Owners of inflatable paddleboards and small kayaks want to cruise against wind and current without paddling, and to fit or remove the drive on the beach. They need a ducted electric fin thruster that slides into the board's existing fin base. A battery box on deck supplies it with power and a serial throttle signal. The thruster must stop when that signal is lost.

It runs fully submerged in salt water with sand about, gets rinsed in fresh water, and is knocked by hands, trolleys and the sea bed. Owners must be able to change a damaged propeller with hand tools.

This is a premium product. The maker is a small machining and 3D printing shop. It has no budget for moulds, and its mills have three axes.

| Target or limit | Value |
|---|---|
| Yearly volume | 200 |
| Input power | 2,800 W rated, 4,200 W in bursts |
| Thrust at standstill, 2,800 W | 324 N (33 kgf) |
| Battery | 50.4 V when full, about 850 Wh |
| Supply range accepted | 24 to 84 V, full power on the 50.4 V battery |
| Depth below the fin base's seat | 300 mm at most |
| Width; length without leads | 190 mm; 300 mm at most |
| Mass with leads | 4 kg at most |
| Fin base (fixed) | flange 30 × 2.5 mm, 181 mm long; rib 14 mm wide, up to 9 mm from the flange's outer face |
| Locking clip (fixed) | slot 19 × 6 mm, centred 50.5 mm from the front end and 8 mm from the outer face |
| Overload | twice the rated thrust without damage |
| Knock on the duct | 250 N from the side or from below, blades stay clear |
| Immersion | IP68, continuous |

---

**Loads that follow from the brief**

1. **Current and duty.** Rated power draws 2,800 / 50.4 = 56 A, and a burst 83 A, both from a full battery. The battery lasts 850 / 2,800 = 0.3 h, so full power means about 18 minutes at a stretch.

2. **Forces.** I put the shaft 185 mm below the rail's outer face. Thrust then loads the rail with 324 × 0.185 = 60 N·m. The 250 N knock is worse for the structure, because it bends the fin in its thin direction.

**How large a propeller fits**

3. **140 mm propeller, 146 mm throat.** The duct opens to 153.6 mm at its exit, an area of 0.0185 m². The jet needs √(324 / (1,025 × 0.0185)) = 4.1 m/s, and the ideal power is ½ × 324 × 4.1 = 670 W. That leaves room for real losses.
   - A 100 mm exit would need about 1,030 W for the same thrust.
   - A 170 mm propeller with the same gap and duct wall would be 197 mm wide, over the limit.
   - A 160 mm one would just fit, but it wants more torque at lower speed, and so a larger motor.

**A motor that lives in the water**

4. **Direct drive.** I allow 87% for controller and motor, which leaves about 2,440 W at 3,600 rpm, or 6.5 N·m. Bursts take 8.7 N·m. A small motor with a gearbox would be lighter, but it needs oil and a shaft seal. An outrunner of 63 mm gives the torque directly: on a stator 51 mm across and 50 mm long, 6.5 N·m is 32 kPa of shear in the air gap. Wound for 120 rpm/V it gives 0.08 N·m/A, so the phases carry 82 A, and 110 A at peak.

5. **Flooded, not canned.** A dry can would put a sliding seal in sandy water. Instead the winding is dipped in epoxy, the bearings have rubber seals, and water enters through six windows just ahead of the rotor. It leaves through the 2 mm gap between rotor and pod. The rotor is closed at the rear, so water inside it changes only through its open front. Winding temperature must be measured.

6. **Thrust path.** The propeller pushes, through the hub cone, the rotor end against a collar on the shaft. The shaft's shoulder pushes one 6000 bearing, which a bore circlip holds in the motor base. 324 N is about a fifth of that bearing's static rating. The base bears on the pod's bulkhead. Two 6801 bearings at the tube's end float and take side load only.

7. **Torque path.** Four M4 screws on a 22 mm circle join propeller and hub cone to the rotor end, so drive torque bypasses the shaft. They come out from behind, through the duct's exit.

**Pod and duct in one piece**

8. **Struts ahead of the propeller.** Six struts sweep back from the pod to the duct. Struts behind the propeller would need a tail bearing to stand on, and would block its removal. The price is a flexible duct: I estimate that 250 N closes the 3 mm tip gap by 2.5 mm from the side and 2.8 mm from below.

9. **Printed PA12.** Moulds are ruled out, and a separate duct adds joints where the knock lands. Of our printers, the nylon powder printer takes the 256.5 mm length. The pod's wall is 4 mm round the rotor.

10. **Fork on a metal tab.** Three M5 screws at 20 mm pitch sit 54.5 mm from the shaft. At twice the thrust, an outer screw carries 648 × 54.5 / 40 = 883 N from the moment and 216 N directly, together 909 N. On two cheeks of 4.25 mm that is 909 / (8.5 × 5) = 21 MPa; PA12 stands about 45 MPa.

**A fin that holds the controller**

11. **Controller in the fin.** In the deck box it would lose its cooling water and need three heavy phase leads up to the board. The pod's nose is only 53 mm long inside, too short for a 92 × 60 mm board. In the fin, the power board lies on a 0.5 mm thermal pad against 6.1 mm of aluminium. Behind that come a 0.2 mm film of water, 2 mm of cover and the sea. Its transistors are rated at 135 V, for supplies up to 84 V.

12. **One bracket from rail to tab.** It is 6061-T6. At the clip slot's pod-side edge the neck is about 5.3 mm thick, and the knock gives 250 × 174 = 43,500 N·mm on 413 mm³, or 105 MPa, with about 40 MPa of torsional shear. Yield is near 275 MPa. Two covers streamline the fin to 26 mm: a 21.6 mm controller box, 0.2 mm of play and 2 mm of metal on each side.

**Leads without wet joints**

13. **Phase leads.** Three 10 AWG leads run unbroken from the winding, out of the nose on the fin's side, through the fin's front channel and into the potting. A connector would be easier to service, but would stand in sea water at 82 A.

14. **Supply.** Two 8 AWG leads and a signal lead leave by the rear channel to sealed plugs. The power plug is rated at 90 A and 100 V, so below 4,200 / 90 = 47 V the firmware cuts the bursts to 90 A. To keep them, the plug must be rated for 4,200 W at the battery's cut-off voltage, at some cost in mass. The brief doesn't give that voltage: at 3 V for each of 12 cells it would be 36 V, and the plug would carry 4,200 / 36 = 117 A. The 8 AWG leads stay, as thicker ones wouldn't fit side by side in the 14 mm wide channel; the bench must show whether they stand those bursts, and whether the motor still reaches burst speed there. At each end of the controller box, a screwed clamp squeezes the leads in silicone bushes and dams the potting.

**Making**

- Bracket, covers and lead clamps: milled 6061-T6, anodised. Each face must be open to a three-axis mill.
- Propeller: milled 6061-T6, with root fillets that a ball mill can reach.
- Motor base, rotor end, hub cone: turned 6061-T6, anodised.
- Shaft and motor sleeves: turned 316; the shaft's seats are ground.
- Rotor ring: turned 430, because it must carry magnetic flux.
- Pod: sintered nose up, so that its round sections lie in the layers, then painted.
- Thermal pad: cut from silicone sheet.
- Bought: stator core, wire, magnets, bearings, plugs, leads, fasteners. The boards are FR4.

**Assembly**

1. Wind the stator, bond it on the motor base, attach the leads and dip it. Fit the front bearing and its circlip.
2. Build and balance the rotor, guide it over the stator, and lock the shaft with shim and circlip.
3. Press the sleeves into the pod. Slide the motor in from the rear, leads first, and screw it down through the nose.
4. Lay pad and power board in the bracket, then bolt the pod to the tab.
5. Solder the leads, fit the control board and clamps, run the motor, and pot the box on its side.
6. Fit covers, hub cone, propeller and plugs. Gauge the tip gap.

**Check against the brief**

| Target | Verdict |
|---|---|
| 200 a year without moulds | No moulds: met, as the made parts are milled, turned, printed or cut. 200 a year isn't shown: the machine hours per set must be added up |
| 2,800 W, 4,200 W bursts | Rated power to be tested; full bursts missed below 47 V, where they pass the plug's 90 A |
| 324 N thrust | To be tested in a tank |
| 24 to 84 V | To be tested; less power at the low end |
| Depth 300 mm | Met, about 269 mm |
| Width 190, length 300 mm | Met, about 167 and 256.5 mm |
| Mass 4 kg | Estimated 3.3 kg with leads; to be weighed |
| Fin base and clip | Met, cut to the given sizes |
| Twice the thrust | To be tested; 21 MPa at the pod screws |
| 250 N knock | Not met yet: only 0.2 mm of gap is left from below, and nylon 7% softer from soaking uses that up. One fork cheek alone would bend at 250 × 44.5 / 205 = 54 MPa, over PA12's 45 MPa. The struts must be stiffened, and the cheeks thickened or their sharing worked out, before the test |
| IP68 | To be tested |
| Salt water and sand | Not shown: 430 can pit in the sea, so the rotor ring needs a coating; sand can reach the 0.5 mm air gap, so the motor needs a run in sandy salt water |
| Stop on signal loss | To be tested; the bridge switches off, but the watchdog that must do this in a hang isn't in the model yet |
| Propeller change | Met: four screws, a long hex key and fresh locking compound |
| Premium cost | Not costed |

**Trade-offs I accept**

- Changing the pod or the motor bearings means cutting and splicing the phase leads.
- The potted controller can't be repaired.
- The current limit in firmware can't stand alone, because a hang or a shorted bridge could overheat plug and leads. So a comparator on the control board must shut off the gate drivers by itself when the supply current passes 100 A, just above the firmware's 90 A, and keep them off until the deck box is switched off and on again. If both transistors of a half bridge short, only the deck box's fuse at the battery can break the current. That fuse, so far put at 100 A, and the comparator's limit must be matched to the larger plug and the 8 AWG leads. The model that follows has neither the comparator nor that plug yet, and this holds up its release.
- The duct may flex, but not as much as the one now drawn: that stays open until stiffer struts have passed the knock test.

design.py (build123d, millimetres) builds the pieces and their assembly, and ends with product, the parts list, where each made piece names the folder of its shop programs. Its other words: bodies: what moves as one, the first standing still; joins: how the copies of a body hold; joints: a tree, each at 0 in the pose drawn; cables: drawn only; order: each copy with the way it comes from, and how far; show: about six seconds of the product at work; stands: false if it is held, hung or bolted down; mounted: what a wall, door or bench holds; part_of: the larger machine; in_place: wound, tied or threaded where it sits; carries: the load of its use; yearly: how many are made in a year; spec: the ratings, loads, sizes and flows of such a product; drives: what moves each axis. Part 1 of 2:

FILE: design.py
"""Ducted fin thruster for paddleboards, 2800 W."""

import functools
import itertools
import math

from build123d import *


AXIS_Z = 185  # propeller axis above the rail's face; x = 0 is the middle pod screw

# Rail: the slide-in fin section of inflatable boards
RAIL_FRONT, RAIL_REAR = -88, 93
RAIL_W, RAIL_T = 30, 2.5
RIB_FRONT, RIB_H, RIB_R = -82, 9, 1
RAIL_LAND = 0.5  # left square under the 45 degree lead-in
CLIP_X, CLIP_Z, CLIP_L, CLIP_H = -37.5, 8, 19, 6  # slot for the fin base's locking clip
LANYARD_X, LANYARD_ZS, LANYARD_D = -48, (14.5, 24), 3

# Bracket
WEB_T = 5  # neck and tab
NECK_L, NECK_R = 102, 3
BLOCK_L, BLOCK_T = 107, 14  # the rib is as thick as the block
FIN_BOTTOM, FIN_H = 28, 72
FIN_TOP, FIN_Z = FIN_BOTTOM + FIN_H, FIN_BOTTOM + FIN_H / 2
TAB_L, TAB_R = 68, 4
TAB_TOP = 140
FLARE_W, FLARE_H = 4.5, 9
CORNER_R = 2
POD_SCREW_XS, POD_SCREW_Z, TAB_HOLE_D = (-20, 0, 20), 130.5, 5.2
BOX_L, BOX_H, BOX_T, BOX_R = 97.6, 65.6, 21.6, 10  # controller box, the covers' pilot
POCKET_L, POCKET_H, POCKET_R, POCKET_FLOOR = 94, 62, 8, 6.1
FLOOR_Y = BOX_T / 2 - POCKET_FLOOR
STUD_HOLE_DEPTH, STUD_THREAD_DEPTH = 5.4, 4.65  # blind, as water stands behind the floor; the tap's tip goes 3 pitches past the studs

# Covers
FIN_L, FIN_T = 168, 26
FIN_FLAT = 112
COVER_WALL, COVER_LAND, COVER_BLEND = 3, 0.3, 8
COVER_R = (((FIN_L - FIN_FLAT) / 2) ** 2 + (FIN_T / 2) ** 2) / FIN_T
COVER_PLAY = 0.2  # round the controller box
COVER_SCREWS = [(x, y) for x in (-50, 50) for y in (-32, 32)]
COVER_HOLE_D, COVER_SINK_D, COVER_SINK = 3.4, 6, 2.6

# Pod, struts and duct; outlines are (x, radius)
POD_D, POD_BORE, POD_REAR = 75, 67, 42
NOSE = [(-95.5, 0), (-93.8, 5.2), (-88, 13.4), (-78, 22.8), (-70, 28.1), (-60, 32.8), (-50, 35.8), (-34, POD_D / 2)]
NOSE_INSIDE = [(-91, 0), (-85.5, 11.2), (-76, 20.4), (-68.5, 25.2), (-59, 29.2), (-49, 32), (-38, POD_BORE / 2)]
BULKHEAD_X, BULKHEAD_HOLE = NOSE_INSIDE[-1][0], 19
KEEL_L, KEEL_W, KEEL_TOP = 26, 24, 12  # the solid part of the nose that guides the phase leads to their hole
NOSE_HOLE_D, NOSE_TUBE_D = 7.6, 12
DRAINS, DRAIN_D, DRAIN_PCD = 3, 5, 61  # the hollow nose floods, vents and drains through these ways, which pass the motor's base between the windows
WINDOW_X, WINDOW_L, WINDOW_W, WINDOW_R = -20, 14, 16, 2
EDGE_BLEND = 0.6  # round the windows and the cable hole
WINDOW_SILL = (-18.5, 31)  # where the ramp ends
FORK_T, FORK_BOTTOM, FORK_BLEND = 14, 122, 1.5
FORK_PLAY = 0.5
POD_WASHER = (10, 5.3, 1)  # ISO 7089 M5, under the nuts
LEAD_HOLE_D = 13.4
# Under 250 N on the duct (E = 1700 MPa), shell, struts and duct close TIP_GAP by 2.5 mm from the side and 2.8 mm from the sea bed
STRUTS, DUCT_BLEND = 6, 2.5
STRUT = [  # radius, x of the leading and of the trailing edge, thickness
    (36, 14.5, 41.5, 13.6), (37.8, 16.2, 42.5, 11.2), (40, 17.5, 46, 9.8), (43, 19, 51.5, 9.3), (47, 21.5, 58, 8.9), (51, 25, 65, 8.6), (55, 30, 71.5, 8.3),
    (59, 37, 78.5, 8.1), (63, 45, 85.5, 8), (67, 54, 92, 8), (71, 63.5, 98.5, 8), (75, 73.5, 105, 8), (78.5, 83, 111, 8), (81, 90, 115, 8)]
STRUT_FULLNESS = 4  # of the section: 2 is an ellipse, 4 has flat sides and round edges
PROP_D, TIP_GAP = 140, 3
THROAT = PROP_D / 2 + TIP_GAP
DUCT_OUTSIDE = [(161, 78), (130, 80.8), (100, 83.2), (93, 83.6)]
DUCT_LIP = [(89.3, 83), (88, 81), (89.3, 78.5)]
DUCT_INSIDE = [(96, 75.1), (105, 73.3), (114, THROAT), (128, THROAT), (144, 73.8), (161, 76.8)]

# Motor, frame 6384
MOTOR_X, MOTOR_L, ROTOR_D = -30, 86, 63
MOTOR_REAR = MOTOR_X + MOTOR_L
BASE_D, BASE_T, BASE_PLAY = 60, 8, 0.6
MOTOR_PCD = 44  # four M4, as on the 63 frame
SLEEVE_D, SLEEVE_BORE, SLEEVE_HEAD_D, SLEEVE_HEAD_T, SLEEVE_PRESS = 6, 4.2, 7.2, 1, 0.1  # the motor screws' sleeves in the bulkhead
SHOULDER_D, TUBE_D, TUBE_BORE, TUBE_END = 29.5, 24, 16, 48
LEAD_R, LEAD_WAY_D = 21.5, 13  # the phase leads' way through the base
STATOR_X, STATOR_L, STATOR_D = -12.5, 50, 51
SLOTS, YOKE_D, TOOTH_W, SHOE_T, SLOT_GAP = 12, 30, 5, 1.5, 2.5
COIL_END, CROSSOVER_T, CROSSOVER_D = 4.5, 2, 50
KEY_X, KEY_L, KEY_B, KEY_DEPTH = 5, 16, 3, 1.8  # DIN 6885 A 3 x 3 x 16
RING_X, RING_BORE, RING_PRESS = -13.5, 56, 0.09  # the wall carries the magnets' flux at 1.3 T, under the knee of stainless 430
BAND_X = 44.5  # the rotor end's rim, on which the ring stops
RING_NOTCHES, NOTCH_W, NOTCH_L, NOTCH_ANGLE = 10, 8.5, 2.5, 27  # in the ring's rear end
MAGNETS, MAGNET_W, MAGNET_T = 14, 10, 2  # they leave an air gap of 0.5
SPIGOT_X = STATOR_X + STATOR_L  # the magnets stop on the rotor end's spigot, which is unbroken from here to the rim
FINGER_L = 6  # fingers ahead of the spigot lead the ring on, space the magnets and take their torque
GLUE_GAP = 0.05
WEB_X, BOSS_D, BOSS_END = 51, 30, 63
FRONT_BEARING = (26, 15.1, 8)  # 6000: outside, inner ring, width. It takes the thrust both ways: 324 N is a fifth of its static rating
REAR_BEARING = (21, 14.9, 5)  # 6801. Both float in the tube and take side load only
FRONT_X, REAR_FLOAT, ABUTMENT_D = MOTOR_X + 3.6, 0.8, 22  # the front bearing's front face, the room ahead of the rear ones, the front seat's floor
FRONT_FLOOR, REAR_FLOOR = FRONT_X + FRONT_BEARING[2], TUBE_END - 2 * REAR_BEARING[2] - REAR_FLOAT
BORE_CLIP_T, BORE_GROOVE_D, BORE_GROOVE_W = 1.2, 27.2, 1.3  # DIN 472 26 x 1.2
BORE_CLIP_B, BORE_CLIP_LUG, BORE_CLIP_GAP, BORE_CLIP_HOLE = 2.8, 4.7, 5.3, 2
SHAFT_D, BODY_D, BODY_RELIEF, SHAFT_FRONT, SHAFT_END = 10, 12, 0.1, -30.5, 77  # the ends and the body between them
ABUTMENT_STEP_D, ABUTMENT_L, COLLAR_D = 14, 0.4, 17
TAIL_D, RELIEF_D, RELIEF_W = 8, 6.4, 2
SHIM_D, SHIM_T = 12.5, 0.5  # chosen at assembly to take up the end float
CIRCLIP_T, GROOVE_D, GROOVE_W = 1, 9.6, 1.1  # DIN 471 10 x 1
GROOVE_X, SEAT_END = FRONT_X - SHIM_T - (GROOVE_W + CIRCLIP_T) / 2, BOSS_END - 0.5
PIN_D, PIN_L, PIN_X, PIN_HOLE_D = 3, 28, 59.5, 2.99
PIN_SLOT_W, PIN_SLOT_FLOOR = PIN_D + 0.1, PIN_X - PIN_D / 2 - 0.2
BEARING_PRESS, JOURNAL_PRESS, FLOAT_PLAY, PILOT_PLAY, SEAT_PLAY = 0.01, 0.01, 0.01, 0.06, 0.02  # on the diameter
LEAD_IN = 0.5

# Hub cone and propeller
RIM_D, RIM_L = 62.6, 2
CONE_WAIST, CONE_END_D = (70, 24.2), 37
CONE_ROOM = 22  # depth of the nut's room
HUB_X, HUB_END, HUB_BORE = 84, 118, 8.2
HUB_D = 34
SPIGOT_D, SPIGOT_L = 14, 2.5
HUB_PCD, HUB_SCREW_HOLE, HUB_SINK_D, HUB_SINK = 22, 4.3, 8, 15  # four M4
BLADES, PITCH = 3, 140  # right-handed
ROOT_CHORD, TIP_CHORD = 29, 85  # the ends of the taper that is laid over an elliptic outline
ROOT_T, TIP_T, EDGE_T = 4.6, 1.1, 0.8
RAKE, SKEW = 8, 12
ROOT_FILLET = 4.5  # room for a ball mill that reaches the roots
BLADE_ANGLE, ROTOR_ANGLE = 35, 90

# Controller
VOLTS, PEAK_AMPS = 50.4, 110  # the deck battery; the phases at the peak torque
PAD_T, POWER_T, BOARD_T, BOARD_R, BOARD_HOLE_D = 0.5, 2, 1.6, 7, 3.2
POWER_L, BOARD_H = 92, 60
LOGIC_FRONT, LOGIC_REAR, LOGIC_R = -44, 14, 6
BOARD_SCREWS = [(x, y) for x in (-38, 9) for y in (-25, 25)]
STANDOFF_L, STANDOFF_AF, STANDOFF_STUD, STANDOFF_DEPTH, UNDERCUT_D, UNDERCUT_L = 6, 5.5, 6, 4.5, 2.35, 0.75  # M3
BOARD_WASHER = (7, 3.2, 0.5)  # ISO 7089 M3, under the standoffs
STACK = BOARD_WASHER[2] + STANDOFF_L  # between the boards
HEADER_AT, HEADER_PINS, HEADER_PITCH, HEADER_PIN = (-15, 25.4), 10, 2, 0.5
PHASE_PAD_X, PHASE_YS = -40.5, (15, 0, -15)
SUPPLY_PAD_X, SUPPLY_YS = 39.5, (14.7, -1.3)  # minus, plus
SIGNAL_PAD = (10, -17.5)
CAPACITOR_ROOM = (6.1, 7.5, 6.5)  # a stacked ceramic, size 2220
CAPACITORS = [(18.2 + column * CAPACITOR_ROOM[0], 24.2 - row * CAPACITOR_ROOM[1]) for column in range(3) for row in range(5 if column else 6)]
POWER_ROOM, LOGIC_ROOM = 3, 2  # height of the small parts
POTTING_Y = -10.6  # 6.3 over the capacitors, 2.7 over the control board's parts
POWER_Y = FLOOR_Y - PAD_T  # undersides of the boards
LOGIC_Y = POWER_Y - POWER_T - STACK

# Leads and sleeves
PHASE_D, SUPPLY_D, SIGNAL_D = 5.2, 6.4, 4  # silicone 10 AWG and 8 AWG, four-core 26 AWG
BUNDLE_D, PHASE_SLEEVE_D, SHRINK_D, BRAID_D = 11.4, 12.6, 14.6, 15.6
PHASE_SLEEVE_END, HARNESS_DROP = FIN_TOP - 1, 52
BUNDLE_ANGLES = (0, 240, 120)  # of the three phase leads in their sleeve
# Each lead's way in its channel: how far it holds its course from the bush, the point that it bends toward, and how far it holds its course into the sleeve
PHASE_WAYS = [(7.5, (-65, -0.5, 93.5), 2), (15, (-69.5, -6.5, 83.5), 9), (17, (-69.5, 4, 75), 13)]
HARNESS_WAYS = [(6.5, (76.5, -5, 52), 16.5), (9, (64, 6, 40.5), 9.5), (7.5, (60.5, 0.5, 32), 5.5)]
HARNESS_SEATS = [(0, -3.3), (0, 3.3), (-4.2, 0)]  # minus, plus and signal lead: up and to the left of the middle
HARNESS = [(67, 0, 28), (87, 5, 17.5), (114, 20, 13.5), (145, 30, 9.6), (180, 37, 8.4), (206, 62, 8.2), (201, 95, 8.2), (178, 119, 8.2), (114, 153, 8.2), (30, 170, 8.2),
           (-60, 148, 8.2), (-112, 106, 8.2), (-132, 45, 8.2), (-111, -17, 8.2), (-61, -45, 8.2), (30, -48, 8.2), (100, -41, 8.2), (171, -33, 8.6)]
BRAID_FROM, BRAID_TO = 0.13, 0.76  # along the harness
POWER_PLUG = Location((219, -31, 18.6), (0, 0, 8)) * Rot(-24, 0, 0) * Rot(0, 90, 0)
SIGNAL_PLUG = Location((246, 3, 9.5), (0, 0, 8)) * Rot(0, 90, 0)
CONTACT_AT, CONTACT_PITCH = 40, 7

# Lead clamps: each fills a notch in the controller box's end wall, dams the potting and squeezes the leads in silicone bushes
CLAMP_X, CLAMP_Y = 50.5, POWER_Y - POWER_T - SUPPLY_D / 2  # the screws' line; the joint face, through the leads' middles
CLAMP_W, CLAMP_L, CLAMP_T, CLAMP_PLAY = 8, 44.8, 5.8, 0.1
DAM_T, CLAMP_SINK = 1.8, 3.1  # the dam rises to the box's rim
BUSH_X, BUSH_L, BUSH_WALL, BUSH_SQUEEZE = 47.8, 8, 0.95, 0.5  # squeeze on the diameter
# side: the end of the box; z: the notch's middle; slope: of the leads, downward aft; leads: diameter and height at the screws' line; screws: heights
PHASE_CLAMP = {"side": -1, "z": 67, "slope": 20, "leads": [(PHASE_D, FIN_Z + y + 3.6) for y in PHASE_YS], "screws": (60.1, 75.1)}
SUPPLY_CLAMP = {"side": 1, "z": 61, "slope": 35, "leads": [(SUPPLY_D, 71), (SUPPLY_D, 55), (SIGNAL_D, 45)], "screws": (63, 79)}
CLAMPS = (PHASE_CLAMP, SUPPLY_CLAMP)

MIN = (Align.CENTER, Align.CENTER, Align.MIN)
MAX = (Align.CENTER, Align.CENTER, Align.MAX)


def bolt_circle(diameter):
    return [(diameter / 2 * math.cos(math.radians(a)), diameter / 2 * math.sin(math.radians(a))) for a in (45, 135, 225, 315)]


def header_pins():
    return [(HEADER_AT[0] + (k - (HEADER_PINS - 1) / 2) * HEADER_PITCH, HEADER_AT[1] + row * HEADER_PITCH / 2) for k in range(HEADER_PINS) for row in (-1, 1)]


def smooth(points, first, last):
    """A spline through the points that starts and ends in the given directions."""
    points = [Vector(p) for p in points]
    run = [0, *itertools.accumulate((b - a).length for a, b in zip(points, points[1:]))]
    return Edge.make_spline(points, [Vector(first).normalized(), Vector(last).normalized()], parameters=run, scale=False)


def turned(outline):
    """The half section (radius, z) of a piece that is round about z."""
    with BuildSketch(Plane.XZ) as section:
        Polygon(*outline, align=None)
    return section.sketch


# ---------------------------------------------------------------- fin

def bracket_outline():
    """The bracket seen from the side, in (x, z)."""
    tab, neck, block = TAB_L / 2, NECK_L / 2, BLOCK_L / 2
    side = [(neck, RIB_H), (neck, FIN_BOTTOM), (block, FIN_BOTTOM), (block, FIN_TOP), (tab + FLARE_W, FIN_TOP), (tab, FIN_TOP + FLARE_H), (tab, TAB_TOP - 1), (tab - 1, TAB_TOP)]
    with BuildSketch() as outline:
        Polygon((RAIL_FRONT, 0), (RAIL_REAR, 0), (RAIL_REAR, RAIL_LAND), (RAIL_REAR - RIB_H + RAIL_LAND, RIB_H), *side, *[(-x, z) for x, z in side[::-1]], (RAIL_FRONT, RIB_H), align=None)
        corners = lambda x, z: [v for v in outline.vertices() if abs(abs(v.X) - x) < 0.01 and abs(v.Y - z) < 0.01]
        fillet(corners(neck, RIB_H) + corners(tab, FIN_TOP + FLARE_H), TAB_R)
        fillet(corners(tab + FLARE_W, FIN_TOP), NECK_R)
        fillet(corners(neck, FIN_BOTTOM), CORNER_R)
    return outline.sketch


def make_bracket():
    web, block = WEB_T / 2, BLOCK_T / 2
    with BuildPart() as bracket:
        extrude(Plane.XZ.offset(-RAIL_W / 2) * bracket_outline(), amount=RAIL_W)
        with BuildSketch(Plane.YZ.offset(RAIL_FRONT - 1)) as steps:  # both sides step down to rib, neck, block and tab
            Polygon((RAIL_W, RAIL_T), (RAIL_W, TAB_TOP + 1), (web, TAB_TOP + 1), (web, FIN_TOP), (block, FIN_TOP), (block, FIN_BOTTOM), (web, FIN_BOTTOM), (web, RIB_H), (block, RIB_H), (block, RAIL_T), align=None)
            roots = steps.vertices().group_by(Axis.X)[0].sort_by(Axis.Y)
            fillet(roots[:2], NECK_R)
            fillet(steps.vertices().group_by(Axis.X)[0].sort_by(Axis.Y)[2], TAB_R)
            fillet([v for v in steps.vertices() if abs(v.X - block) < 0.01 and abs(v.Y - RIB_H) < 0.01], RIB_R)
            mirror(about=Plane.YZ)
        extrude(amount=RAIL_REAR - RAIL_FRONT + 2, mode=Mode.SUBTRACT)
        with BuildSketch(Plane.XY.offset(RAIL_T)):  # the rib's round nose
            with Locations((RIB_FRONT + block, 0)):
                Rectangle(RAIL_W, RAIL_W, align=(Align.MAX, Align.CENTER))
                Circle(block, mode=Mode.SUBTRACT)
        extrude(amount=RIB_H, mode=Mode.SUBTRACT)
        with BuildSketch(Plane.XZ):
            with Locations((0, FIN_Z)):
                RectangleRounded(BOX_L, BOX_H, BOX_R)
        extrude(amount=BOX_T / 2, both=True)
        chamfer([e for f in bracket.faces().filter_by(Plane.XZ) if abs(abs(f.center().Y) - BOX_T / 2) < 0.01 for e in f.edges()], LEAD_IN)
        with BuildSketch(Plane.XZ.offset(-FLOOR_Y)):
            with Locations((0, FIN_Z)):
                RectangleRounded(POCKET_L, POCKET_H, POCKET_R)
        extrude(amount=BOX_T, mode=Mode.SUBTRACT)
        with BuildSketch(Plane.XZ.offset(-CLAMP_Y)):  # the lead clamps' notches
            with Locations([(clamp["side"] * CLAMP_X, clamp["z"]) for clamp in CLAMPS]):
                Rectangle(CLAMP_W + 3, CLAMP_L + 2 * CLAMP_PLAY)
        extrude(amount=BOX_T, mode=Mode.SUBTRACT)
        add([groove for clamp in CLAMPS for groove in lead_grooves(clamp)], mode=Mode.SUBTRACT)
        with BuildSketch(Plane.XZ):
            with Locations((CLIP_X, CLIP_Z)):
                RectangleRounded(CLIP_L, CLIP_H, CORNER_R)
            with Locations([(LANYARD_X, z) for z in LANYARD_ZS]):
                Circle(LANYARD_D / 2)
            with Locations([(x, POD_SCREW_Z) for x in POD_SCREW_XS]):
                Circle(TAB_HOLE_D / 2)
            with Locations([(x, FIN_Z + y) for x, y in COVER_SCREWS] + [at for clamp in CLAMPS for at in clamp_screws(clamp)]):
                Circle(3 / 2)  # M3
        extrude(amount=RAIL_W, both=True, mode=Mode.SUBTRACT)
        with Locations(Plane.XZ.offset(-FLOOR_Y)):
            with Locations([(x, FIN_Z + y) for x, y in BOARD_SCREWS]):
                Hole(2.5 / 2, STUD_HOLE_DEPTH)
                Hole(3 / 2, STUD_THREAD_DEPTH)  # M3
    return bracket.part


def clamp_screws(clamp):
    return [(clamp["side"] * CLAMP_X, z) for z in clamp["screws"]]


def in_clamp(clamp, k, x):
    """Where lead k passes that distance from the fin's middle; the plane looks outward along the lead."""
    way = Vector(clamp["side"], 0, 0).rotate(Axis.Y, clamp["slope"])
    return Plane(Vector(clamp["side"] * CLAMP_X, CLAMP_Y, clamp["leads"][k][1]) + way * ((x - CLAMP_X) / abs(way.X)), x_dir=(0, 1, 0), z_dir=way)


def groove_d(lead):
    return lead + 2 * BUSH_WALL - BUSH_SQUEEZE


def lead_grooves(clamp):
    return [in_clamp(clamp, k, CLAMP_X) * Solid.make_cylinder(groove_d(d) / 2, 2 * CLAMP_W, Plane.XY.offset(-CLAMP_W)) for k, (d, _) in enumerate(clamp["leads"])]


def clamp_place(clamp):
    return Location((clamp["side"] * CLAMP_X, CLAMP_Y, clamp["z"]), (90, 0, 0))


def lead_clamp(clamp):
    """z = 0 is the joint face, and y is the product's z."""
    with BuildPart() as bar:
        Box(CLAMP_W, CLAMP_L, CLAMP_T, align=MIN)
        with Locations((-clamp["side"] * (CLAMP_W - DAM_T) / 2, 0)):
            Box(DAM_T, CLAMP_L, BOX_T / 2 + CLAMP_Y, align=MIN)
        with BuildSketch(Plane.XY.offset(CLAMP_T - CLAMP_SINK)):
            with Locations([(0, z - clamp["z"]) for z in clamp["screws"]]):
                Circle(COVER_SINK_D / 2)
        extrude(amount=BOX_T, mode=Mode.SUBTRACT)
        with Locations([(0, z - clamp["z"], CLAMP_T) for z in clamp["screws"]]):
            Hole(COVER_HOLE_D / 2)
        add([clamp_place(clamp).inverse() * groove for groove in lead_grooves(clamp)], mode=Mode.SUBTRACT)
    return bar.part


def make_phase_clamp():
    return lead_clamp(PHASE_CLAMP)


def make_supply_clamp():
    return lead_clamp(SUPPLY_CLAMP)


def make_fin_cover():
    """z = 0 is the fin's middle plane, where the two covers' ends meet."""
    centres = [(way * FIN_FLAT / 2, FIN_T / 2 - COVER_R) for way in (-1, 1)]
    with BuildPart() as cover:
        with BuildSketch(Plane.XZ):
            with Locations((0, centres[0][1])):
                SlotCenterToCenter(FIN_FLAT, 2 * COVER_R)
            Rectangle(FIN_L - 2 * COVER_LAND, FIN_T, align=(Align.CENTER, Align.MIN), mode=Mode.INTERSECT)
        extrude(amount=FIN_H / 2, both=True)
        with BuildSketch(Plane.XZ) as room:  # for the block and the two cable channels
            with Locations((0, centres[0][1])):
                SlotCenterToCenter(FIN_FLAT, 2 * (COVER_R - COVER_WALL))
            Rectangle(FIN_L + 20, BLOCK_T, mode=Mode.INTERSECT)
            fillet(room.vertices().group_by(Axis.Y)[-1], COVER_BLEND)
        extrude(amount=FIN_H / 2, both=True, mode=Mode.SUBTRACT)
        with BuildSketch():
            RectangleRounded(BOX_L + 2 * COVER_PLAY, BOX_H + 2 * COVER_PLAY, BOX_R + COVER_PLAY)
        extrude(amount=BOX_T / 2 + COVER_PLAY, mode=Mode.SUBTRACT)
        with Locations(Plane.XY.offset(FIN_T / 2)):
            with Locations(COVER_SCREWS):
                CounterBoreHole(COVER_HOLE_D / 2, COVER_SINK_D / 2, COVER_SINK)
    return cover.part


# ---------------------------------------------------------------- pod

def strut_section(chord, thickness):
    full = lambda value: math.copysign(abs(value) ** (2 / STRUT_FULLNESS), value)
    turns = [math.radians(quarter + step) for quarter in range(0, 360, 90) for step in (0, 20, 45, 70)]
    with BuildSketch() as section:
        with BuildLine():
            Spline(*[(chord / 2 * full(round(math.cos(t), 9)), thickness / 2 * full(round(math.sin(t), 9))) for t in turns], periodic=True)
        make_face()
    return section.sketch


def make_strut():
    with BuildPart() as strut:
        loft([Plane.XZ.offset(-radius) * Pos((leading + trailing) / 2, 0) * strut_section(trailing - leading, thickness) for radius, leading, trailing, thickness in STRUT])
    return strut.part


def make_window():
    """What one water inlet takes from the pod: a rounded opening with a ramp at its front."""
    front = WINDOW_X - WINDOW_L / 2
    with BuildPart() as window:
        with BuildSketch(Plane.XZ.offset(-WINDOW_SILL[1] + 3)):
            with Locations((WINDOW_X, 0)):
                RectangleRounded(WINDOW_L, WINDOW_W, WINDOW_R)
        extrude(amount=-POD_D / 4)
        with BuildSketch():
            Polygon((front - 1, 0), (WINDOW_SILL[0] + 0.1, 0), (WINDOW_SILL[0] + 0.1, WINDOW_SILL[1]), (front - 1, POD_D / 2 - EDGE_BLEND), align=None)
        revolve(axis=Axis.X, mode=Mode.SUBTRACT)
    return window.part


def is_opening(edge):
    """An edge of a window or of the cable hole that lies on the pod's skin."""
    skin, ends = smooth(NOSE, (0, 1), (1, 0)), [edge @ t for t in (0, 0.5, 1)]
    on_skin = lambda p: abs(math.hypot(p.Y, p.Z) - POD_D / 2) < 0.01 if p.X > NOSE[-1][0] else skin.distance_to((p.X, math.hypot(p.Y, p.Z), 0)) < 0.01
    window = all(abs(p.X - WINDOW_X) < WINDOW_L / 2 + 0.01 for p in ends)
    cable = all(BULKHEAD_X - KEEL_L < p.X < BULKHEAD_X and p.Z < 0 for p in ends)
    return (window or cable) and all(map(on_skin, ends))


@functools.cache
def make_pod():
    """Pod, struts and duct about the x axis."""
    round_about = [Rot(k * 360 / STRUTS, 0, 0) for k in range(STRUTS)]
    screws = bolt_circle(MOTOR_PCD)
    with BuildPart() as tubes:  # the nose's hollow, which leaves the keel and the tubes round the motor screws' ways
        with BuildSketch():
            with BuildLine():
                add(smooth(NOSE_INSIDE, (0, 1), (1, 0)))
                Polyline(NOSE_INSIDE[-1], (BULKHEAD_X, 0), NOSE_INSIDE[0])
            make_face()
        revolve(axis=Axis.X)
        with BuildSketch(Plane.YZ):
            with Locations(screws):
                Circle(NOSE_TUBE_D / 2)
        extrude(amount=NOSE[0][0], mode=Mode.SUBTRACT)
        with Locations((BULKHEAD_X, 0, -KEEL_TOP)):
            Box(2 * KEEL_L, KEEL_W, POD_D / 2, align=MAX, mode=Mode.SUBTRACT)
    with BuildPart() as pod:
        with BuildSketch():
            with BuildLine():
                add(smooth(NOSE, (0, 1), (1, 0)))
                Polyline(NOSE[-1], (POD_REAR, POD_D / 2), (POD_REAR, 0), NOSE[0])
            make_face()
        revolve(axis=Axis.X)
        with BuildSketch(Plane.XY.offset(FORK_BOTTOM - AXIS_Z)):
            RectangleRounded(TAB_L, FORK_T, 1)
        extrude(amount=AXIS_Z - FORK_BOTTOM - POD_BORE / 2)
        fillet(pod.edges(Select.NEW), FORK_BLEND)
        with BuildSketch():
            with BuildLine():
                Spline(*DUCT_OUTSIDE, *DUCT_LIP, *DUCT_INSIDE)
                Line(DUCT_INSIDE[-1], DUCT_OUTSIDE[0])
            make_face()
        revolve(axis=Axis.X)
        strut = make_strut()
        add([turn * strut for turn in round_about])
        fillet([edge for edge in pod.edges(Select.NEW) if edge.center().X > DUCT_LIP[1][0]], DUCT_BLEND)
        with BuildSketch():  # motor room, the base's pilot and the room of the shaft's end
            seat = (BASE_D + BASE_PLAY) / 2
            Polygon((BULKHEAD_X - 1, 0), (POD_REAR + 1, 0), (POD_REAR + 1, POD_BORE / 2 + 1 + LEAD_IN), (POD_REAR - LEAD_IN, POD_BORE / 2), (WINDOW_SILL[0], POD_BORE / 2), (WINDOW_SILL[0], seat + 0.3),
                    (WINDOW_SILL[0] - 0.3, seat), (MOTOR_X, seat), (MOTOR_X, BULKHEAD_HOLE / 2), (BULKHEAD_X - 1, BULKHEAD_HOLE / 2), align=None)
        revolve(axis=Axis.X, mode=Mode.SUBTRACT)
        add(tubes.part, mode=Mode.SUBTRACT)
        window = make_window()
        add([turn * window for turn in round_about], mode=Mode.SUBTRACT)
        with BuildSketch(Plane.YZ.offset(BULKHEAD_X)):
            with Locations(screws):
                Circle(NOSE_HOLE_D / 2)
        extrude(amount=NOSE[0][0], mode=Mode.SUBTRACT)
        with BuildSketch(Plane.YZ.offset(BULKHEAD_X)):
            with Locations(screws):
                Circle((SLEEVE_D - SLEEVE_PRESS) / 2)
        extrude(amount=MOTOR_X - BULKHEAD_X, mode=Mode.SUBTRACT)
        with BuildSketch(Plane.YZ.offset(BULKHEAD_X)):  # the nose's drains; the first is lowest in use
            with PolarLocations(DRAIN_PCD / 2, DRAINS, 90):
                Circle(DRAIN_D / 2)
        extrude(amount=WINDOW_SILL[0] - BULKHEAD_X, mode=Mode.SUBTRACT)
        bend, slant = (Pos(0, 0, -AXIS_Z) * way for way in phase_route()[1:3])  # the phase leads pass the bulkhead and leave under the nose
        add(lead_body(LEAD_HOLE_D, Wire([bend, slant.trim(0, 0.6)])), mode=Mode.SUBTRACT)
        fillet([edge for edge in pod.edges() if is_opening(edge)], EDGE_BLEND)
        with Locations((0, 0, TAB_TOP + FORK_PLAY - AXIS_Z)):
            Box(TAB_L + 2, WEB_T + FORK_PLAY, TAB_TOP - FORK_BOTTOM + 1, align=MAX, mode=Mode.SUBTRACT)
        with BuildSketch(Plane.XZ):
            with Locations([(x, POD_SCREW_Z - AXIS_Z) for x in POD_SCREW_XS]):
                Circle(5.5 / 2)
        extrude(amount=FORK_T / 2, both=True, mode=Mode.SUBTRACT)
    return pod.part


# ---------------------------------------------------------------- motor: round about z, which is the product's x; +x points to the fin

def make_motor_sleeve():
    """Knurled, and pressed into the bulkhead from the nose: the screw clamps it on the motor's base, so the plastic bears no preload. z = 0 is under its head."""
    r, bore, head, length = SLEEVE_D / 2, SLEEVE_BORE / 2, SLEEVE_HEAD_D / 2, MOTOR_X - BULKHEAD_X
    with BuildPart() as sleeve:
        revolve(turned([(bore, -SLEEVE_HEAD_T), (head, -SLEEVE_HEAD_T), (head, 0), (r, 0), (r, length - LEAD_IN), (r - LEAD_IN / 4, length), (bore, length)]), Axis.Z)
    return sleeve.part


def make_motor_base():
    front, rear, groove = (FRONT_BEARING[0] - BEARING_PRESS) / 2, (REAR_BEARING[0] + FLOAT_PLAY) / 2, BORE_GROOVE_D / 2
    flange, tube, bore, back = BASE_D / 2, TUBE_D / 2, TUBE_BORE / 2, MOTOR_X + BASE_T
    with BuildPart() as base:
        revolve(turned([(front + LEAD_IN, MOTOR_X), (flange - LEAD_IN, MOTOR_X), (flange, MOTOR_X + LEAD_IN), (flange, back), (SHOULDER_D / 2, back), (SHOULDER_D / 2, STATOR_X), (tube, STATOR_X),
                        (tube, TUBE_END - LEAD_IN), (tube - LEAD_IN, TUBE_END), (rear + LEAD_IN, TUBE_END), (rear, TUBE_END - LEAD_IN), (rear, REAR_FLOOR), (bore, REAR_FLOOR),
                        (bore, FRONT_FLOOR + LEAD_IN), (ABUTMENT_D / 2, FRONT_FLOOR + LEAD_IN), (ABUTMENT_D / 2, FRONT_FLOOR), (front, FRONT_FLOOR),
                        (front, FRONT_X), (groove, FRONT_X), (groove, FRONT_X - BORE_GROOVE_W), (front, FRONT_X - BORE_GROOVE_W), (front, MOTOR_X + LEAD_IN)]), Axis.Z)
        with BuildSketch(Plane.XY.offset(MOTOR_X)):
            with Locations(bolt_circle(MOTOR_PCD)):
                Circle(4 / 2)  # M4
            with Locations((LEAD_R, 0)):
                Circle(LEAD_WAY_D / 2)
        extrude(amount=BASE_T, mode=Mode.SUBTRACT)
        with BuildSketch(Plane((tube - KEY_DEPTH, 0, KEY_X), x_dir=(0, 0, 1), z_dir=(1, 0, 0))):
            SlotOverall(KEY_L, KEY_B)
        extrude(amount=KEY_B, mode=Mode.SUBTRACT)
    return base.part


def make_stator_core():
    with BuildPart() as core:
        with BuildSketch(Plane.XY.offset(STATOR_X)):
            Circle(STATOR_D / 2)
            Circle(STATOR_D / 2 - SHOE_T, mode=Mode.SUBTRACT)
            with PolarLocations(STATOR_D / 2, SLOTS, 180 / SLOTS):
                Rectangle(3 * SHOE_T, SLOT_GAP, mode=Mode.SUBTRACT)
            with PolarLocations(0, SLOTS):
                Rectangle(STATOR_D / 2 - SHOE_T / 2, TOOTH_W, align=(Align.MIN, Align.CENTER))
            Circle(YOKE_D / 2)
            Circle(TUBE_D / 2 + GLUE_GAP / 2, mode=Mode.SUBTRACT)
            Rectangle(TUBE_D / 2 + 1.4, KEY_B, align=(Align.MIN, Align.CENTER), mode=Mode.SUBTRACT)
        extrude(amount=STATOR_L)
    return core.part


def make_winding():
    """Twelve coils and the ring of their cross-overs and star point, dipped in epoxy."""
    inner, outer, spread = YOKE_D / 2 + 0.2, STATOR_D / 2 - SHOE_T - 0.9, math.tan(math.pi / SLOTS)
    middle = STATOR_X + STATOR_L / 2
    with BuildPart() as coil:
        for radius in (inner, outer):
            with BuildSketch(Plane.YZ.offset(radius)):
                with Locations((0, middle)):
                    RectangleRounded(2 * radius * spread - 0.5, STATOR_L + 2 * COIL_END, 3.4)
        loft()
        with Locations((0, 0, middle)):
            Box(STATOR_D, TOOTH_W, STATOR_L, mode=Mode.SUBTRACT)
    with BuildPart() as winding:
        with PolarLocations(0, SLOTS):
            add(coil.part)
        with Locations((0, 0, STATOR_X - COIL_END - CROSSOVER_T)):
            Cylinder(CROSSOVER_D / 2, CROSSOVER_T + 1, align=MIN)
            Cylinder(inner + 0.8, CROSSOVER_T + 1, align=MIN, mode=Mode.SUBTRACT)
    return winding.part


def make_key():
    with BuildPart() as key:
        with BuildSketch():
            SlotOverall(KEY_L, KEY_B)
        extrude(amount=KEY_B)
    return key.part


def make_rotor_ring():
    outer, inner = ROTOR_D / 2, RING_BORE / 2
    with BuildPart() as ring:
        revolve(turned([(inner + LEAD_IN, RING_X), (outer - LEAD_IN, RING_X), (outer, RING_X + LEAD_IN), (outer, BAND_X), (inner + LEAD_IN, BAND_X), (inner, BAND_X - LEAD_IN), (inner, RING_X + LEAD_IN)]), Axis.Z)
        with BuildSketch(Plane.XY.offset(BAND_X)):
            with PolarLocations((outer + inner) / 2, RING_NOTCHES, NOTCH_ANGLE):
                Rectangle(6, NOTCH_W)
        extrude(amount=-NOTCH_L, mode=Mode.SUBTRACT)
    return ring.part


def make_magnet():
    with BuildPart() as magnet:
        with BuildSketch(Plane.XY.offset(STATOR_X)):
            Circle(RING_BORE / 2 - GLUE_GAP)
            Circle(RING_BORE / 2 - MAGNET_T, mode=Mode.SUBTRACT)
            Rectangle(ROTOR_D, MAGNET_W, align=(Align.MIN, Align.CENTER), mode=Mode.INTERSECT)
        extrude(amount=STATOR_L)
    return magnet.part


def make_rotor_end():
    rim, seat, inner, bore, boss = ROTOR_D / 2, (RING_BORE + RING_PRESS) / 2, RING_BORE / 2 - MAGNET_T, SHAFT_D / 2, (BOSS_D - PILOT_PLAY) / 2
    tips = SPIGOT_X - FINGER_L
    with BuildPart() as end:
        revolve(turned([(inner, tips), (seat - LEAD_IN, tips), (seat, tips + LEAD_IN), (seat, BAND_X), (rim, BAND_X), (rim, MOTOR_REAR - LEAD_IN), (rim - LEAD_IN, MOTOR_REAR), (boss, MOTOR_REAR),
                        (boss, BOSS_END - LEAD_IN), (boss - LEAD_IN, BOSS_END), (bore, BOSS_END), (bore, WEB_X + LEAD_IN), (bore + LEAD_IN, WEB_X), (inner, WEB_X)]), Axis.Z)
        with BuildSketch(Plane.XY.offset(tips)):  # a gap for each magnet
            with PolarLocations(inner + 1, MAGNETS):
                Rectangle(6, MAGNET_W + 2 * GLUE_GAP)
        extrude(amount=FINGER_L, mode=Mode.SUBTRACT)
        with BuildSketch(Plane.XY.offset(BOSS_END)):
            with Locations(bolt_circle(HUB_PCD)):
                Circle(4 / 2)  # M4
        extrude(amount=WEB_X - BOSS_END, mode=Mode.SUBTRACT)
        with BuildSketch(Plane.XY.offset(BOSS_END)):  # the drive pin's slot
            Rectangle(BOSS_D + 2, PIN_SLOT_W)
        extrude(amount=PIN_SLOT_FLOOR - BOSS_END, mode=Mode.SUBTRACT)
    return end.part


def make_shaft():
    """The collar takes the rotor end; the body's front shoulder passes the thrust to the front bearing."""
    r, body, journal, seat = (SHAFT_D + JOURNAL_PRESS) / 2, (BODY_D - BODY_RELIEF) / 2, (BODY_D + JOURNAL_PRESS) / 2, (SHAFT_D - SEAT_PLAY) / 2
    step, collar, groove, relief, tail = ABUTMENT_STEP_D / 2, COLLAR_D / 2, GROOVE_D / 2, RELIEF_D / 2, TAIL_D / 2
    with BuildPart() as shaft:
        revolve(turned([(0, SHAFT_FRONT), (r - LEAD_IN, SHAFT_FRONT), (r, SHAFT_FRONT + LEAD_IN), (r, GROOVE_X), (groove, GROOVE_X), (groove, GROOVE_X + GROOVE_W), (r, GROOVE_X + GROOVE_W), (r, FRONT_FLOOR),
                        (body, FRONT_FLOOR), (body, REAR_FLOOR - LEAD_IN), (journal, REAR_FLOOR), (journal, TUBE_END), (step, TUBE_END), (step, TUBE_END + ABUTMENT_L), (collar, TUBE_END + ABUTMENT_L),
                        (collar, WEB_X), (seat, WEB_X), (seat, SEAT_END - LEAD_IN), (seat - LEAD_IN, SEAT_END), (relief, SEAT_END), (relief, SEAT_END + RELIEF_W),
                        (tail, SEAT_END + RELIEF_W), (tail, SHAFT_END - 1), (tail - 1, SHAFT_END), (0, SHAFT_END)]), Axis.Z)
        with Locations((0, 0, PIN_X)):
            Cylinder(PIN_HOLE_D / 2, 2 * SHAFT_D, rotation=(0, 90, 0), mode=Mode.SUBTRACT)
    return shaft.part


def make_hub_cone():
    rim, spigot, pilot = RIM_D / 2, (SPIGOT_D - PILOT_PLAY) / 2, BOSS_D / 2
    floor = MOTOR_REAR + CONE_ROOM
    with BuildPart() as cone:
        with BuildSketch(Plane.XZ):
            with BuildLine():
                ThreePointArc((rim, MOTOR_REAR + RIM_L), CONE_WAIST[::-1], (CONE_END_D / 2, HUB_X))
                Polyline((CONE_END_D / 2, HUB_X), (spigot, HUB_X), (spigot, HUB_X + SPIGOT_L - LEAD_IN), (spigot - LEAD_IN, HUB_X + SPIGOT_L), (HUB_BORE / 2, HUB_X + SPIGOT_L), (HUB_BORE / 2, floor), (pilot, floor),
                         (pilot, MOTOR_REAR + LEAD_IN), (pilot + LEAD_IN, MOTOR_REAR), (rim, MOTOR_REAR), (rim, MOTOR_REAR + RIM_L))
            make_face()
        revolve(axis=Axis.Z)
        with BuildSketch(Plane.XY.offset(HUB_X)):
            with Locations(bolt_circle(HUB_PCD)):
                Circle(HUB_SCREW_HOLE / 2)
        extrude(amount=floor - HUB_X, mode=Mode.SUBTRACT)
    return cone.part


def blade_section(radius, swell=0.0, flat=None):
    """The blade's outline on the cylinder of that radius, along the pitch helix. swell: what the root fillet adds all round. flat: laid on the plane that far from the axis."""
    span = max(radius - HUB_D / 2, 0) / (PROP_D / 2 - HUB_D / 2)
    run = (ROOT_CHORD + (TIP_CHORD - ROOT_CHORD) * span) * math.sqrt(1 - span**2) / 2 - EDGE_T / 2
    camber, edge = (ROOT_T + (TIP_T - ROOT_T) * span - EDGE_T) / 2, EDGE_T / 2 + swell
    slope, skew = math.atan(PITCH / (2 * math.pi * radius)), math.radians(SKEW) * span**2
    middle = (HUB_X + HUB_END) / 2 + RAKE * span + PITCH * skew / (2 * math.pi)

    def point(along, across):
        turn = (along * math.cos(slope) - across * math.sin(slope)) / radius
        return Vector(flat or radius * math.cos(turn), radius * math.sin(turn), middle + along * math.sin(slope) + across * math.cos(slope)).rotate(Axis.Z, math.degrees(skew))

    steps, lean = [k / 4 - 1 for k in range(9)], math.atan(2 * camber / run)
    side = [(u * run + edge * math.sin(u * lean), camber * (1 - u * u) + edge * math.cos(u * lean)) for u in steps]
    nose = [(run + edge * math.cos(u * (math.pi / 2 - lean)), -edge * math.sin(u * (math.pi / 2 - lean))) for u in steps]
    return Wire([Edge.make_spline([point(way * a, way * b) for a, b in part], parameters=list(range(9))) for way in (1, -1) for part in (side, nose)])


def make_blade():
    """One blade along +x with its root fillet, and a stub that ends inside the hub."""
    foot, tip = HUB_D / 2 - 0.05, PROP_D / 2
    root = [blade_section(foot + ROOT_FILLET * (1 - math.cos(a)), ROOT_FILLET * (1 - math.sin(a))) for a in map(math.radians, range(0, 91, 15))]
    start = foot + ROOT_FILLET
    span = [blade_section(start + (tip - start) * math.sin(math.radians(a))) for a in range(0, 85, 6)] + [blade_section(tip - 0.03, flat=tip - 0.03)]
    stub = [blade_section(foot, ROOT_FILLET, flat=HUB_D / 4), root[0]]
    return Solid(Shell([Face(stub[0]), *Shell.make_loft(stub, ruled=True).faces(), *Shell.make_loft(root).faces(), *Shell.make_loft(span).faces(), Face(span[-1])]))


@functools.cache
def make_propeller():
    blade = make_blade()
    with BuildPart() as propeller:
        with Locations((0, 0, HUB_X)):
            Cylinder(HUB_D / 2, HUB_END - HUB_X, align=MIN, rotation=(0, 0, BLADE_ANGLE + 180 / BLADES))
        with PolarLocations(0, BLADES, BLADE_ANGLE):
            add(blade)
        with Locations((0, 0, HUB_X)):
            Cylinder(SPIGOT_D / 2, SPIGOT_L + LEAD_IN, align=MIN, mode=Mode.SUBTRACT)
        with Locations((0, 0, HUB_END)):
            Hole(HUB_BORE / 2)
            with Locations(bolt_circle(HUB_PCD)):
                CounterBoreHole(HUB_SCREW_HOLE / 2, HUB_SINK_D / 2, HUB_SINK)
    return propeller.part


# ---------------------------------------------------------------- controller: z = 0 is a board's underside, y is the product's z

def board_outline(front, rear, radius):
    with BuildSketch() as outline:
        with Locations(((front + rear) / 2, 0)):
            RectangleRounded(rear - front, BOARD_H, radius)
        with Locations(BOARD_SCREWS):
            Circle(BOARD_HOLE_D / 2, mode=Mode.SUBTRACT)
    return outline.sketch


def make_thermal_pad():
    with BuildPart() as pad:
        extrude(board_outline(-POWER_L / 2, POWER_L / 2, BOARD_R), amount=PAD_T)
    return pad.part


def make_power_board():
    with BuildPart() as board:
        extrude(board_outline(-POWER_L / 2, POWER_L / 2, BOARD_R), amount=POWER_T)
    return board.part


def make_control_board():
    with BuildPart() as board:
        extrude(board_outline(LOGIC_FRONT, LOGIC_REAR, LOGIC_R), amount=BOARD_T)
        with BuildSketch():
            with Locations(header_pins()):
                Circle(0.8 / 2)
        extrude(amount=BOARD_T, mode=Mode.SUBTRACT)
    return board.part


def make_header():
    """Surface-mount pin header, 2 x 10 at 2 mm: its feet lie on the power board, its pins pass through the control board."""
    with BuildPart() as header:
        with BuildSketch(Plane.XY.offset(1.2)):
            with Locations(HEADER_AT):
                Rectangle(HEADER_PINS * HEADER_PITCH, 2 * HEADER_PITCH)
        extrude(amount=HEADER_PITCH)
        with Locations(header_pins()):
            Box(HEADER_PIN, HEADER_PIN, STACK + BOARD_T + 1.2, align=MIN)
        with Locations([(x, y + math.copysign(1, y - HEADER_AT[1])) for x, y in header_pins()]):
            Box(HEADER_PIN, 2, HEADER_PIN, align=MIN)
    return header.part


def make_standoff():
    with BuildPart() as standoff:
        Cylinder(0.59 * STANDOFF_AF, STANDOFF_L, align=MIN)
        chamfer(standoff.edges().filter_by(GeomType.CIRCLE), 0.08 * STANDOFF_AF)
        with BuildSketch():
            RegularPolygon(STANDOFF_AF / 2, 6, major_radius=False, rotation=30)
        extrude(amount=STANDOFF_L, mode=Mode.INTERSECT)
        with Locations((0, 0, STANDOFF_L)):
            Hole(3 / 2, STANDOFF_DEPTH)
        Cylinder(UNDERCUT_D / 2, UNDERCUT_L, align=MAX)
        with Locations((0, 0, -UNDERCUT_L)):
            Cylinder(3 / 2, STANDOFF_STUD - UNDERCUT_L, align=MAX)
        chamfer(standoff.edges().group_by(Axis.Z)[0], 0.3)
    return standoff.part


@functools.cache
def make_potting():
    """Silicone that fills the controller box, in the product's coordinates."""
    on_boards = lambda y: Plane((0, y, FIN_Z), x_dir=(1, 0, 0), z_dir=(0, -1, 0))
    with BuildPart() as potting:
        with BuildSketch(on_boards(FLOOR_Y)):
            RectangleRounded(POCKET_L, POCKET_H, POCKET_R)
        extrude(amount=FLOOR_Y - POTTING_Y)
        with BuildSketch(Plane.XZ.offset(-CLAMP_Y)):
            with Locations([(clamp["side"] * CLAMP_X, clamp["z"]) for clamp in CLAMPS]):
                Rectangle(CLAMP_W, CLAMP_L)
        extrude(amount=BOX_T, mode=Mode.SUBTRACT)
        add([in_clamp(clamp, k, BUSH_X) * Solid.make_cylinder(d / 2 + BUSH_WALL, BUSH_L) for clamp in CLAMPS for k, (d, _) in enumerate(clamp["leads"])], mode=Mode.SUBTRACT)
        with BuildSketch(on_boards(FLOOR_Y)):
            RectangleRounded(POWER_L, BOARD_H, BOARD_R)
        extrude(amount=PAD_T + POWER_T + POWER_ROOM, mode=Mode.SUBTRACT)
        with BuildSketch(on_boards(LOGIC_Y)):
            with Locations(((LOGIC_FRONT + LOGIC_REAR) / 2, 0)):
                RectangleRounded(LOGIC_REAR - LOGIC_FRONT, BOARD_H, LOGIC_R)
        extrude(amount=BOARD_T + LOGIC_ROOM, mode=Mode.SUBTRACT)
        with BuildSketch(on_boards(POWER_Y)):
            with Locations(BOARD_SCREWS):
                Circle(0.6 * STANDOFF_AF)
            with Locations(HEADER_AT):
                Rectangle(HEADER_PINS * HEADER_PITCH, 2 * HEADER_PITCH)
        extrude(amount=POWER_Y - LOGIC_Y, mode=Mode.SUBTRACT)
        with BuildSketch(on_boards(POWER_Y - POWER_T)):
            with Locations(CAPACITORS):
                Rectangle(*CAPACITOR_ROOM[:2])
        extrude(amount=CAPACITOR_ROOM[2], mode=Mode.SUBTRACT)
        add([lead_body(d, potted_end(clamp, k)) for clamp in CLAMPS for k, (d, _) in enumerate(clamp["leads"])], mode=Mode.SUBTRACT)
    return potting.part


# ---------------------------------------------------------------- leads, sleeves and plugs

def phase_route():
    """The middle line of the three phase leads, from the winding down into the front channel."""
    with BuildLine(Plane.XZ) as route:
        first = Line((STATOR_X - COIL_END - CROSSOVER_T, AXIS_Z - LEAD_R), (MOTOR_X, AXIS_Z - LEAD_R))
        bend = JernArc(first @ 1, first % 1, 18, 58)
        slant = Line(bend @ 1, bend @ 1 + (bend % 1) * 33)
        drop = JernArc(slant @ 1, slant % 1, 33, 32)
        Line(drop @ 1, ((drop @ 1).X, PHASE_SLEEVE_END))
    return route.line.edges().sort_by(Axis.Z, reverse=True)

def bundled(k, way, t):
    """Where phase lead k lies in the bundle, at t along a piece of its route."""
    turn = math.radians(BUNDLE_ANGLES[k])
    return way @ t + ((way % t).cross(Vector(0, 1, 0)) * math.cos(turn) + Vector(0, math.sin(turn), 0)) * (0.59 * PHASE_D)


def potted_end(clamp, k):
    """From the lead's land to the inner end of its bush. The signal lead comes down from the control board."""
    bush = in_clamp(clamp, k, BUSH_X)
    if clamp["leads"][k][0] != SIGNAL_D:
        return Edge.make_line(in_clamp(clamp, k, SUPPLY_PAD_X if clamp["side"] > 0 else -PHASE_PAD_X).origin, bush.origin)
    land = Vector(SIGNAL_PAD[0], LOGIC_Y - BOARD_T - SIGNAL_D / 2, FIN_Z + SIGNAL_PAD[1])
    return Edge.make_bezier(land, land + Vector(18, 0, 0), bush.origin - bush.z_dir * 13, bush.origin)


def lead_tail(clamp, k, end, heading, way):
    """From the lead's land, through its bush and along its way in the channel, to the end, which it reaches on that heading."""
    bush, (leaving, toward, arriving) = in_clamp(clamp, k, BUSH_X), way
    mouth = bush.origin + bush.z_dir * BUSH_L
    return Wire([potted_end(clamp, k), Edge.make_line(bush.origin, mouth), Edge.make_bezier(mouth, mouth + bush.z_dir * leaving, toward, end - heading * arriving, end)])


def phase_tail(k):
    """Up the front channel to the sleeve's end."""
    return lead_tail(PHASE_CLAMP, k, bundled(k, phase_route()[-1], 1), Vector(0, 0, 1), PHASE_WAYS[k])


@functools.cache
def harness():
    return smooth(HARNESS, Vector(1, 0, 0).rotate(Axis.Y, HARNESS_DROP), Vector(HARNESS[-1]) - Vector(HARNESS[-2]))


def in_harness(t, up, side):
    """A lead's place at t along the harness. The leads make a quarter turn inside the braid."""
    way = harness() % t
    left = Vector(0, 0, 1).cross(way).normalized()
    share = min(max((t - BRAID_FROM) / (BRAID_TO - BRAID_FROM), 0), 1)
    return harness() @ t + (way.cross(left) * up + left * side).rotate(Axis((0, 0, 0), way), 45 * (1 - math.cos(math.pi * share)))


def harness_tail(k):
    """Down the rear channel to the mouth of the harness."""
    return lead_tail(SUPPLY_CLAMP, k, in_harness(0, *HARNESS_SEATS[k]), harness() % 0, HARNESS_WAYS[k])


def plug_tail(k):
    """From the harness's far end to a contact: of the power plug for the two supply leads, of the signal plug for the third."""
    start, way = in_harness(1, *HARNESS_SEATS[k]), harness() % 1
    plug, seat = (POWER_PLUG, (k - 0.5) * -CONTACT_PITCH) if k < 2 else (SIGNAL_PLUG, 0)
    gland, contact = ((plug * Pos(seat, 0, z)).position for z in (0, CONTACT_AT if k < 2 else CONTACT_AT / 2))
    return Wire([Edge.make_bezier(start, start + way * 18, gland - (contact - gland).normalized() * 18, gland), Edge.make_line(gland, contact)])


def lead_body(diameter, way):
    with BuildPart() as lead:
        with BuildSketch(Plane(way @ 0, z_dir=way % 0)):
            Circle(diameter / 2)
        sweep(path=way)
    return lead.part


def along(way, step=6):
    count = max(round(way.length / step), 2)
    return [(way @ (k / count), way % (k / count)) for k in range(count + 1)]


def phase_lead(k):
    return along(phase_tail(k), 4) + [(bundled(k, way, t), -(way % t)) for way in phase_route()[::-1] for t in (0.67, 0.33, 0)]


def harness_lead(k):
    at = lambda t: in_harness(t, *HARNESS_SEATS[k])
    middle = [(at(t), (at(t + 0.001) - at(t - 0.001)).normalized()) for t in (n / 90 for n in range(1, 90))]
    return along(harness_tail(k), 4) + middle + along(plug_tail(k), 12)


def cable(diameter, finish, points):
    return {"d": diameter, "finish": finish, "through": [["frame", [round(v, 2) for v in at], [round(v, 3) for v in way]] for at, way in points]}


def harness_sleeve(first, last):
    return along(harness().trim(first, last), 12)


def plus_sleeve(end=0.015):
    return along(harness_tail(1).edges().sort_by(Axis.Z)[0].trim(0.75, 1), 4) + [(in_harness(end, *HARNESS_SEATS[1]), harness() % end)]


def make_phase_sleeve():
    slant, drop, channel = phase_route()[2:]
    way = Wire([slant.trim(0.22, 1), drop, channel])
    with BuildPart() as sleeve:
        with BuildSketch(Plane(way @ 0, z_dir=way % 0)):
            Circle(PHASE_SLEEVE_D / 2)
            Circle(BUNDLE_D / 2, mode=Mode.SUBTRACT)
        sweep(path=way)
    return sleeve.part


def make_power_plug_body():
    """Gland nut, hexagon body, barrel and dust cap along z; the leads enter at z = 0."""
    with BuildPart() as body:
        revolve(turned([(7.2, 0), (11.5, 0), (11.5, 19), (13.4, 19), (13.4, 22), (11.5, 22), (11.5, 36), (14.6, 36), (14.6, 39.5), (13.6, 39.5), (13.6, 45), (15, 45), (15, 46), (14.4, 46), (14.4, 65), (15.4, 65), (15.4, 77), (14.4, 78), (0, 78),
                        (0, CONTACT_AT + 6), (7.2, CONTACT_AT + 6)]), Axis.Z)
        fillet(body.edges().group_by(Axis.Z)[0].sort_by(SortBy.RADIUS)[-1], 4)
        for z, length in ((8, 11), (22, 14)):
            with BuildSketch(Plane.XY.offset(z)):
                RegularPolygon(11.8, 6, major_radius=False, rotation=15 * (z > 10))
                Circle(13.2, mode=Mode.INTERSECT)
                Circle(10, mode=Mode.SUBTRACT)
            extrude(amount=length)
        with BuildSketch(Plane.XY.offset(67)):  # the dust cap's ribs and the eye for its tether
            with PolarLocations(15.2, 12):
                Circle(0.7)
        extrude(amount=9.5)
        with BuildSketch(Plane.YZ):
            with Locations((-11, 79)):
                Circle(3.6)
                Circle(1.4, mode=Mode.SUBTRACT)
        extrude(amount=1.2, both=True)
    return body.part


def make_power_plug_contacts():
    """Two solder-cup pins"""
    with BuildPart() as contacts:
        with Locations((0, 0, CONTACT_AT)):
            with GridLocations(CONTACT_PITCH, 0, 2, 1):
                Cylinder(SUPPLY_D / 2 - 0.2, 6, align=MIN)
    return contacts.part


def make_power_plug_ring():
    with BuildPart() as ring:
        with BuildSketch(Plane.XY.offset(46)):
            Circle(16.4)
            Circle(14.4, mode=Mode.SUBTRACT)
        extrude(amount=19)
        with BuildSketch(Plane.XY.offset(49)):
            with PolarLocations(16.2, 16):
                Circle(1.1)
        extrude(amount=13)
        with BuildSketch(Plane.XY.offset(47.5)):  # two wings to turn it by
            with PolarLocations(17.6, 2):
                RectangleRounded(4.4, 2.6, 1)
        extrude(amount=15.5)
    return ring.part


def make_signal_plug():
    with BuildPart() as plug:
        revolve(turned([(2, 0), (6, 0), (8, 2), (8, 11), (6.8, 11), (6.8, 30), (9, 30), (9, 42), (6.5, 42), (6.5, 48), (5, 48), (5, 40), (0, 40), (0, CONTACT_AT / 2), (2, CONTACT_AT / 2)]), Axis.Z)
        with BuildSketch(Plane.XY.offset(31)):
            with PolarLocations(8.7, 8):
                Circle(0.8)
        extrude(amount=10)
    return plug.part


# ---------------------------------------------------------------- standard parts

def screw(d, length, head_d, head_h, key):
    with BuildPart() as part:
        Cylinder(head_d / 2, head_h, align=MIN)
        chamfer(part.edges().group_by(Axis.Z)[-1], d / 12)
        Cylinder(d / 2, length, align=MAX)
        with BuildSketch(Plane.XY.offset(head_h)):
            RegularPolygon(key / 2, 6, major_radius=False)
        extrude(amount=-0.55 * head_h, mode=Mode.SUBTRACT)
    return part.part


def button_screw(d, length, head_d, head_h, key):
    with BuildPart() as part:
        with BuildSketch(Plane.XZ):
            with BuildLine():
                ThreePointArc((head_d / 2, 0.15 * head_h), (0.37 * head_d, 0.68 * head_h), (0.2 * head_d, head_h))
                Polyline((0.2 * head_d, head_h), (0, head_h), (0, -length), (d / 2, -length), (d / 2, 0), (head_d / 2, 0), (head_d / 2, 0.15 * head_h))
            make_face()
        revolve(axis=Axis.Z)
        with BuildSketch(Plane.XY.offset(head_h)):
            RegularPolygon(key / 2, 6, major_radius=False)
        extrude(amount=-0.6 * head_h, mode=Mode.SUBTRACT)
    return part.part


def locknut(d, flats, height, collar):
    with BuildPart() as nut:
        with BuildSketch():
            RegularPolygon(flats / 2, 6, major_radius=False)
        extrude(amount=height)
        Cylinder(0.47 * flats, collar, align=MIN)
        Hole(d / 2)
    return nut.part


def ring(outside, inside, width):
    with BuildPart() as part:
        Cylinder(outside / 2, width, align=MIN)
        Hole(inside / 2)
    return part.part


def make_drive_pin():
    with BuildPart() as pin:
        Cylinder(PIN_D / 2, PIN_L, align=MIN)
        chamfer(pin.edges().filter_by(GeomType.CIRCLE), 0.3)
    return pin.part


def make_circlip():
    inner = GROOVE_D / 2
    with BuildPart() as clip:
        with BuildSketch():
            with Locations((0, 0.4)):
                Circle(inner + 1.4)
            with Locations((-2.7, -3), (2.7, -3)):
                Rectangle(3, 8, align=(Align.CENTER, Align.MAX))
            Circle(inner + 3.3, mode=Mode.INTERSECT)
            Circle(inner, mode=Mode.SUBTRACT)
            Rectangle(2.4, 12, align=(Align.CENTER, Align.MAX), mode=Mode.SUBTRACT)
            with Locations((-2.7, -6), (2.7, -6)):
                Circle(1.5 / 2, mode=Mode.SUBTRACT)
        extrude(amount=CIRCLIP_T)
    return clip.part


def make_bore_circlip():
    outer = BORE_GROOVE_D / 2
    reach, across = outer - BORE_CLIP_LUG + BORE_CLIP_HOLE, BORE_CLIP_GAP / 2 + BORE_CLIP_HOLE  # a plier hole from the middle of the ring, and of the gap
    turn = math.asin(across / reach)
    with BuildPart() as clip:
        with BuildSketch() as flat:
            Circle(outer + BORE_CLIP_B)
            with Locations((0, -0.2 * BORE_CLIP_B)):
                Circle(outer - 0.8 * BORE_CLIP_B, mode=Mode.SUBTRACT)
            with Locations(Rot(0, 0, math.degrees(turn)) * Pos(-BORE_CLIP_GAP / 4, -outer)):
                Rectangle(2 * BORE_CLIP_HOLE + BORE_CLIP_GAP / 2, 2 * BORE_CLIP_LUG)
            mirror(about=Plane.YZ)
            Circle(outer, mode=Mode.INTERSECT)
            Rectangle(BORE_CLIP_GAP, 2 * outer, align=(Align.CENTER, Align.MAX), mode=Mode.SUBTRACT)
            fillet(flat.vertices(), 0.2 * BORE_CLIP_B)
            with Locations([(side * across, -reach * math.cos(turn)) for side in (-1, 1)]):
                Circle(BORE_CLIP_HOLE / 2, mode=Mode.SUBTRACT)
        extrude(amount=BORE_CLIP_T)
    return clip.part


if __name__ == "__main__":
    motor = Location((0, 0, AXIS_Z), (0, 90, 0))
    rotor = motor * Rot(0, 0, ROTOR_ANGLE)
    near, far = Location((0, 0, FIN_Z), (90, 0, 0)), Location((0, 0, FIN_Z), (-90, 0, 0))
    rear_seats = [TUBE_END - 2 * REAR_BEARING[2], TUBE_END - REAR_BEARING[2]]
    cover, magnet, standoff = make_fin_cover(), make_magnet(), make_standoff()
    rear_outer, rear_inner = ring(*REAR_BEARING), ring(REAR_BEARING[1], BODY_D, REAR_BEARING[2])
    pod_screw, pod_nut, cover_screw = screw(5, 22, 8.5, 5, 4), locknut(5, 8, 4.7, 6.2), screw(3, 10, 5.5, 3, 2.5)
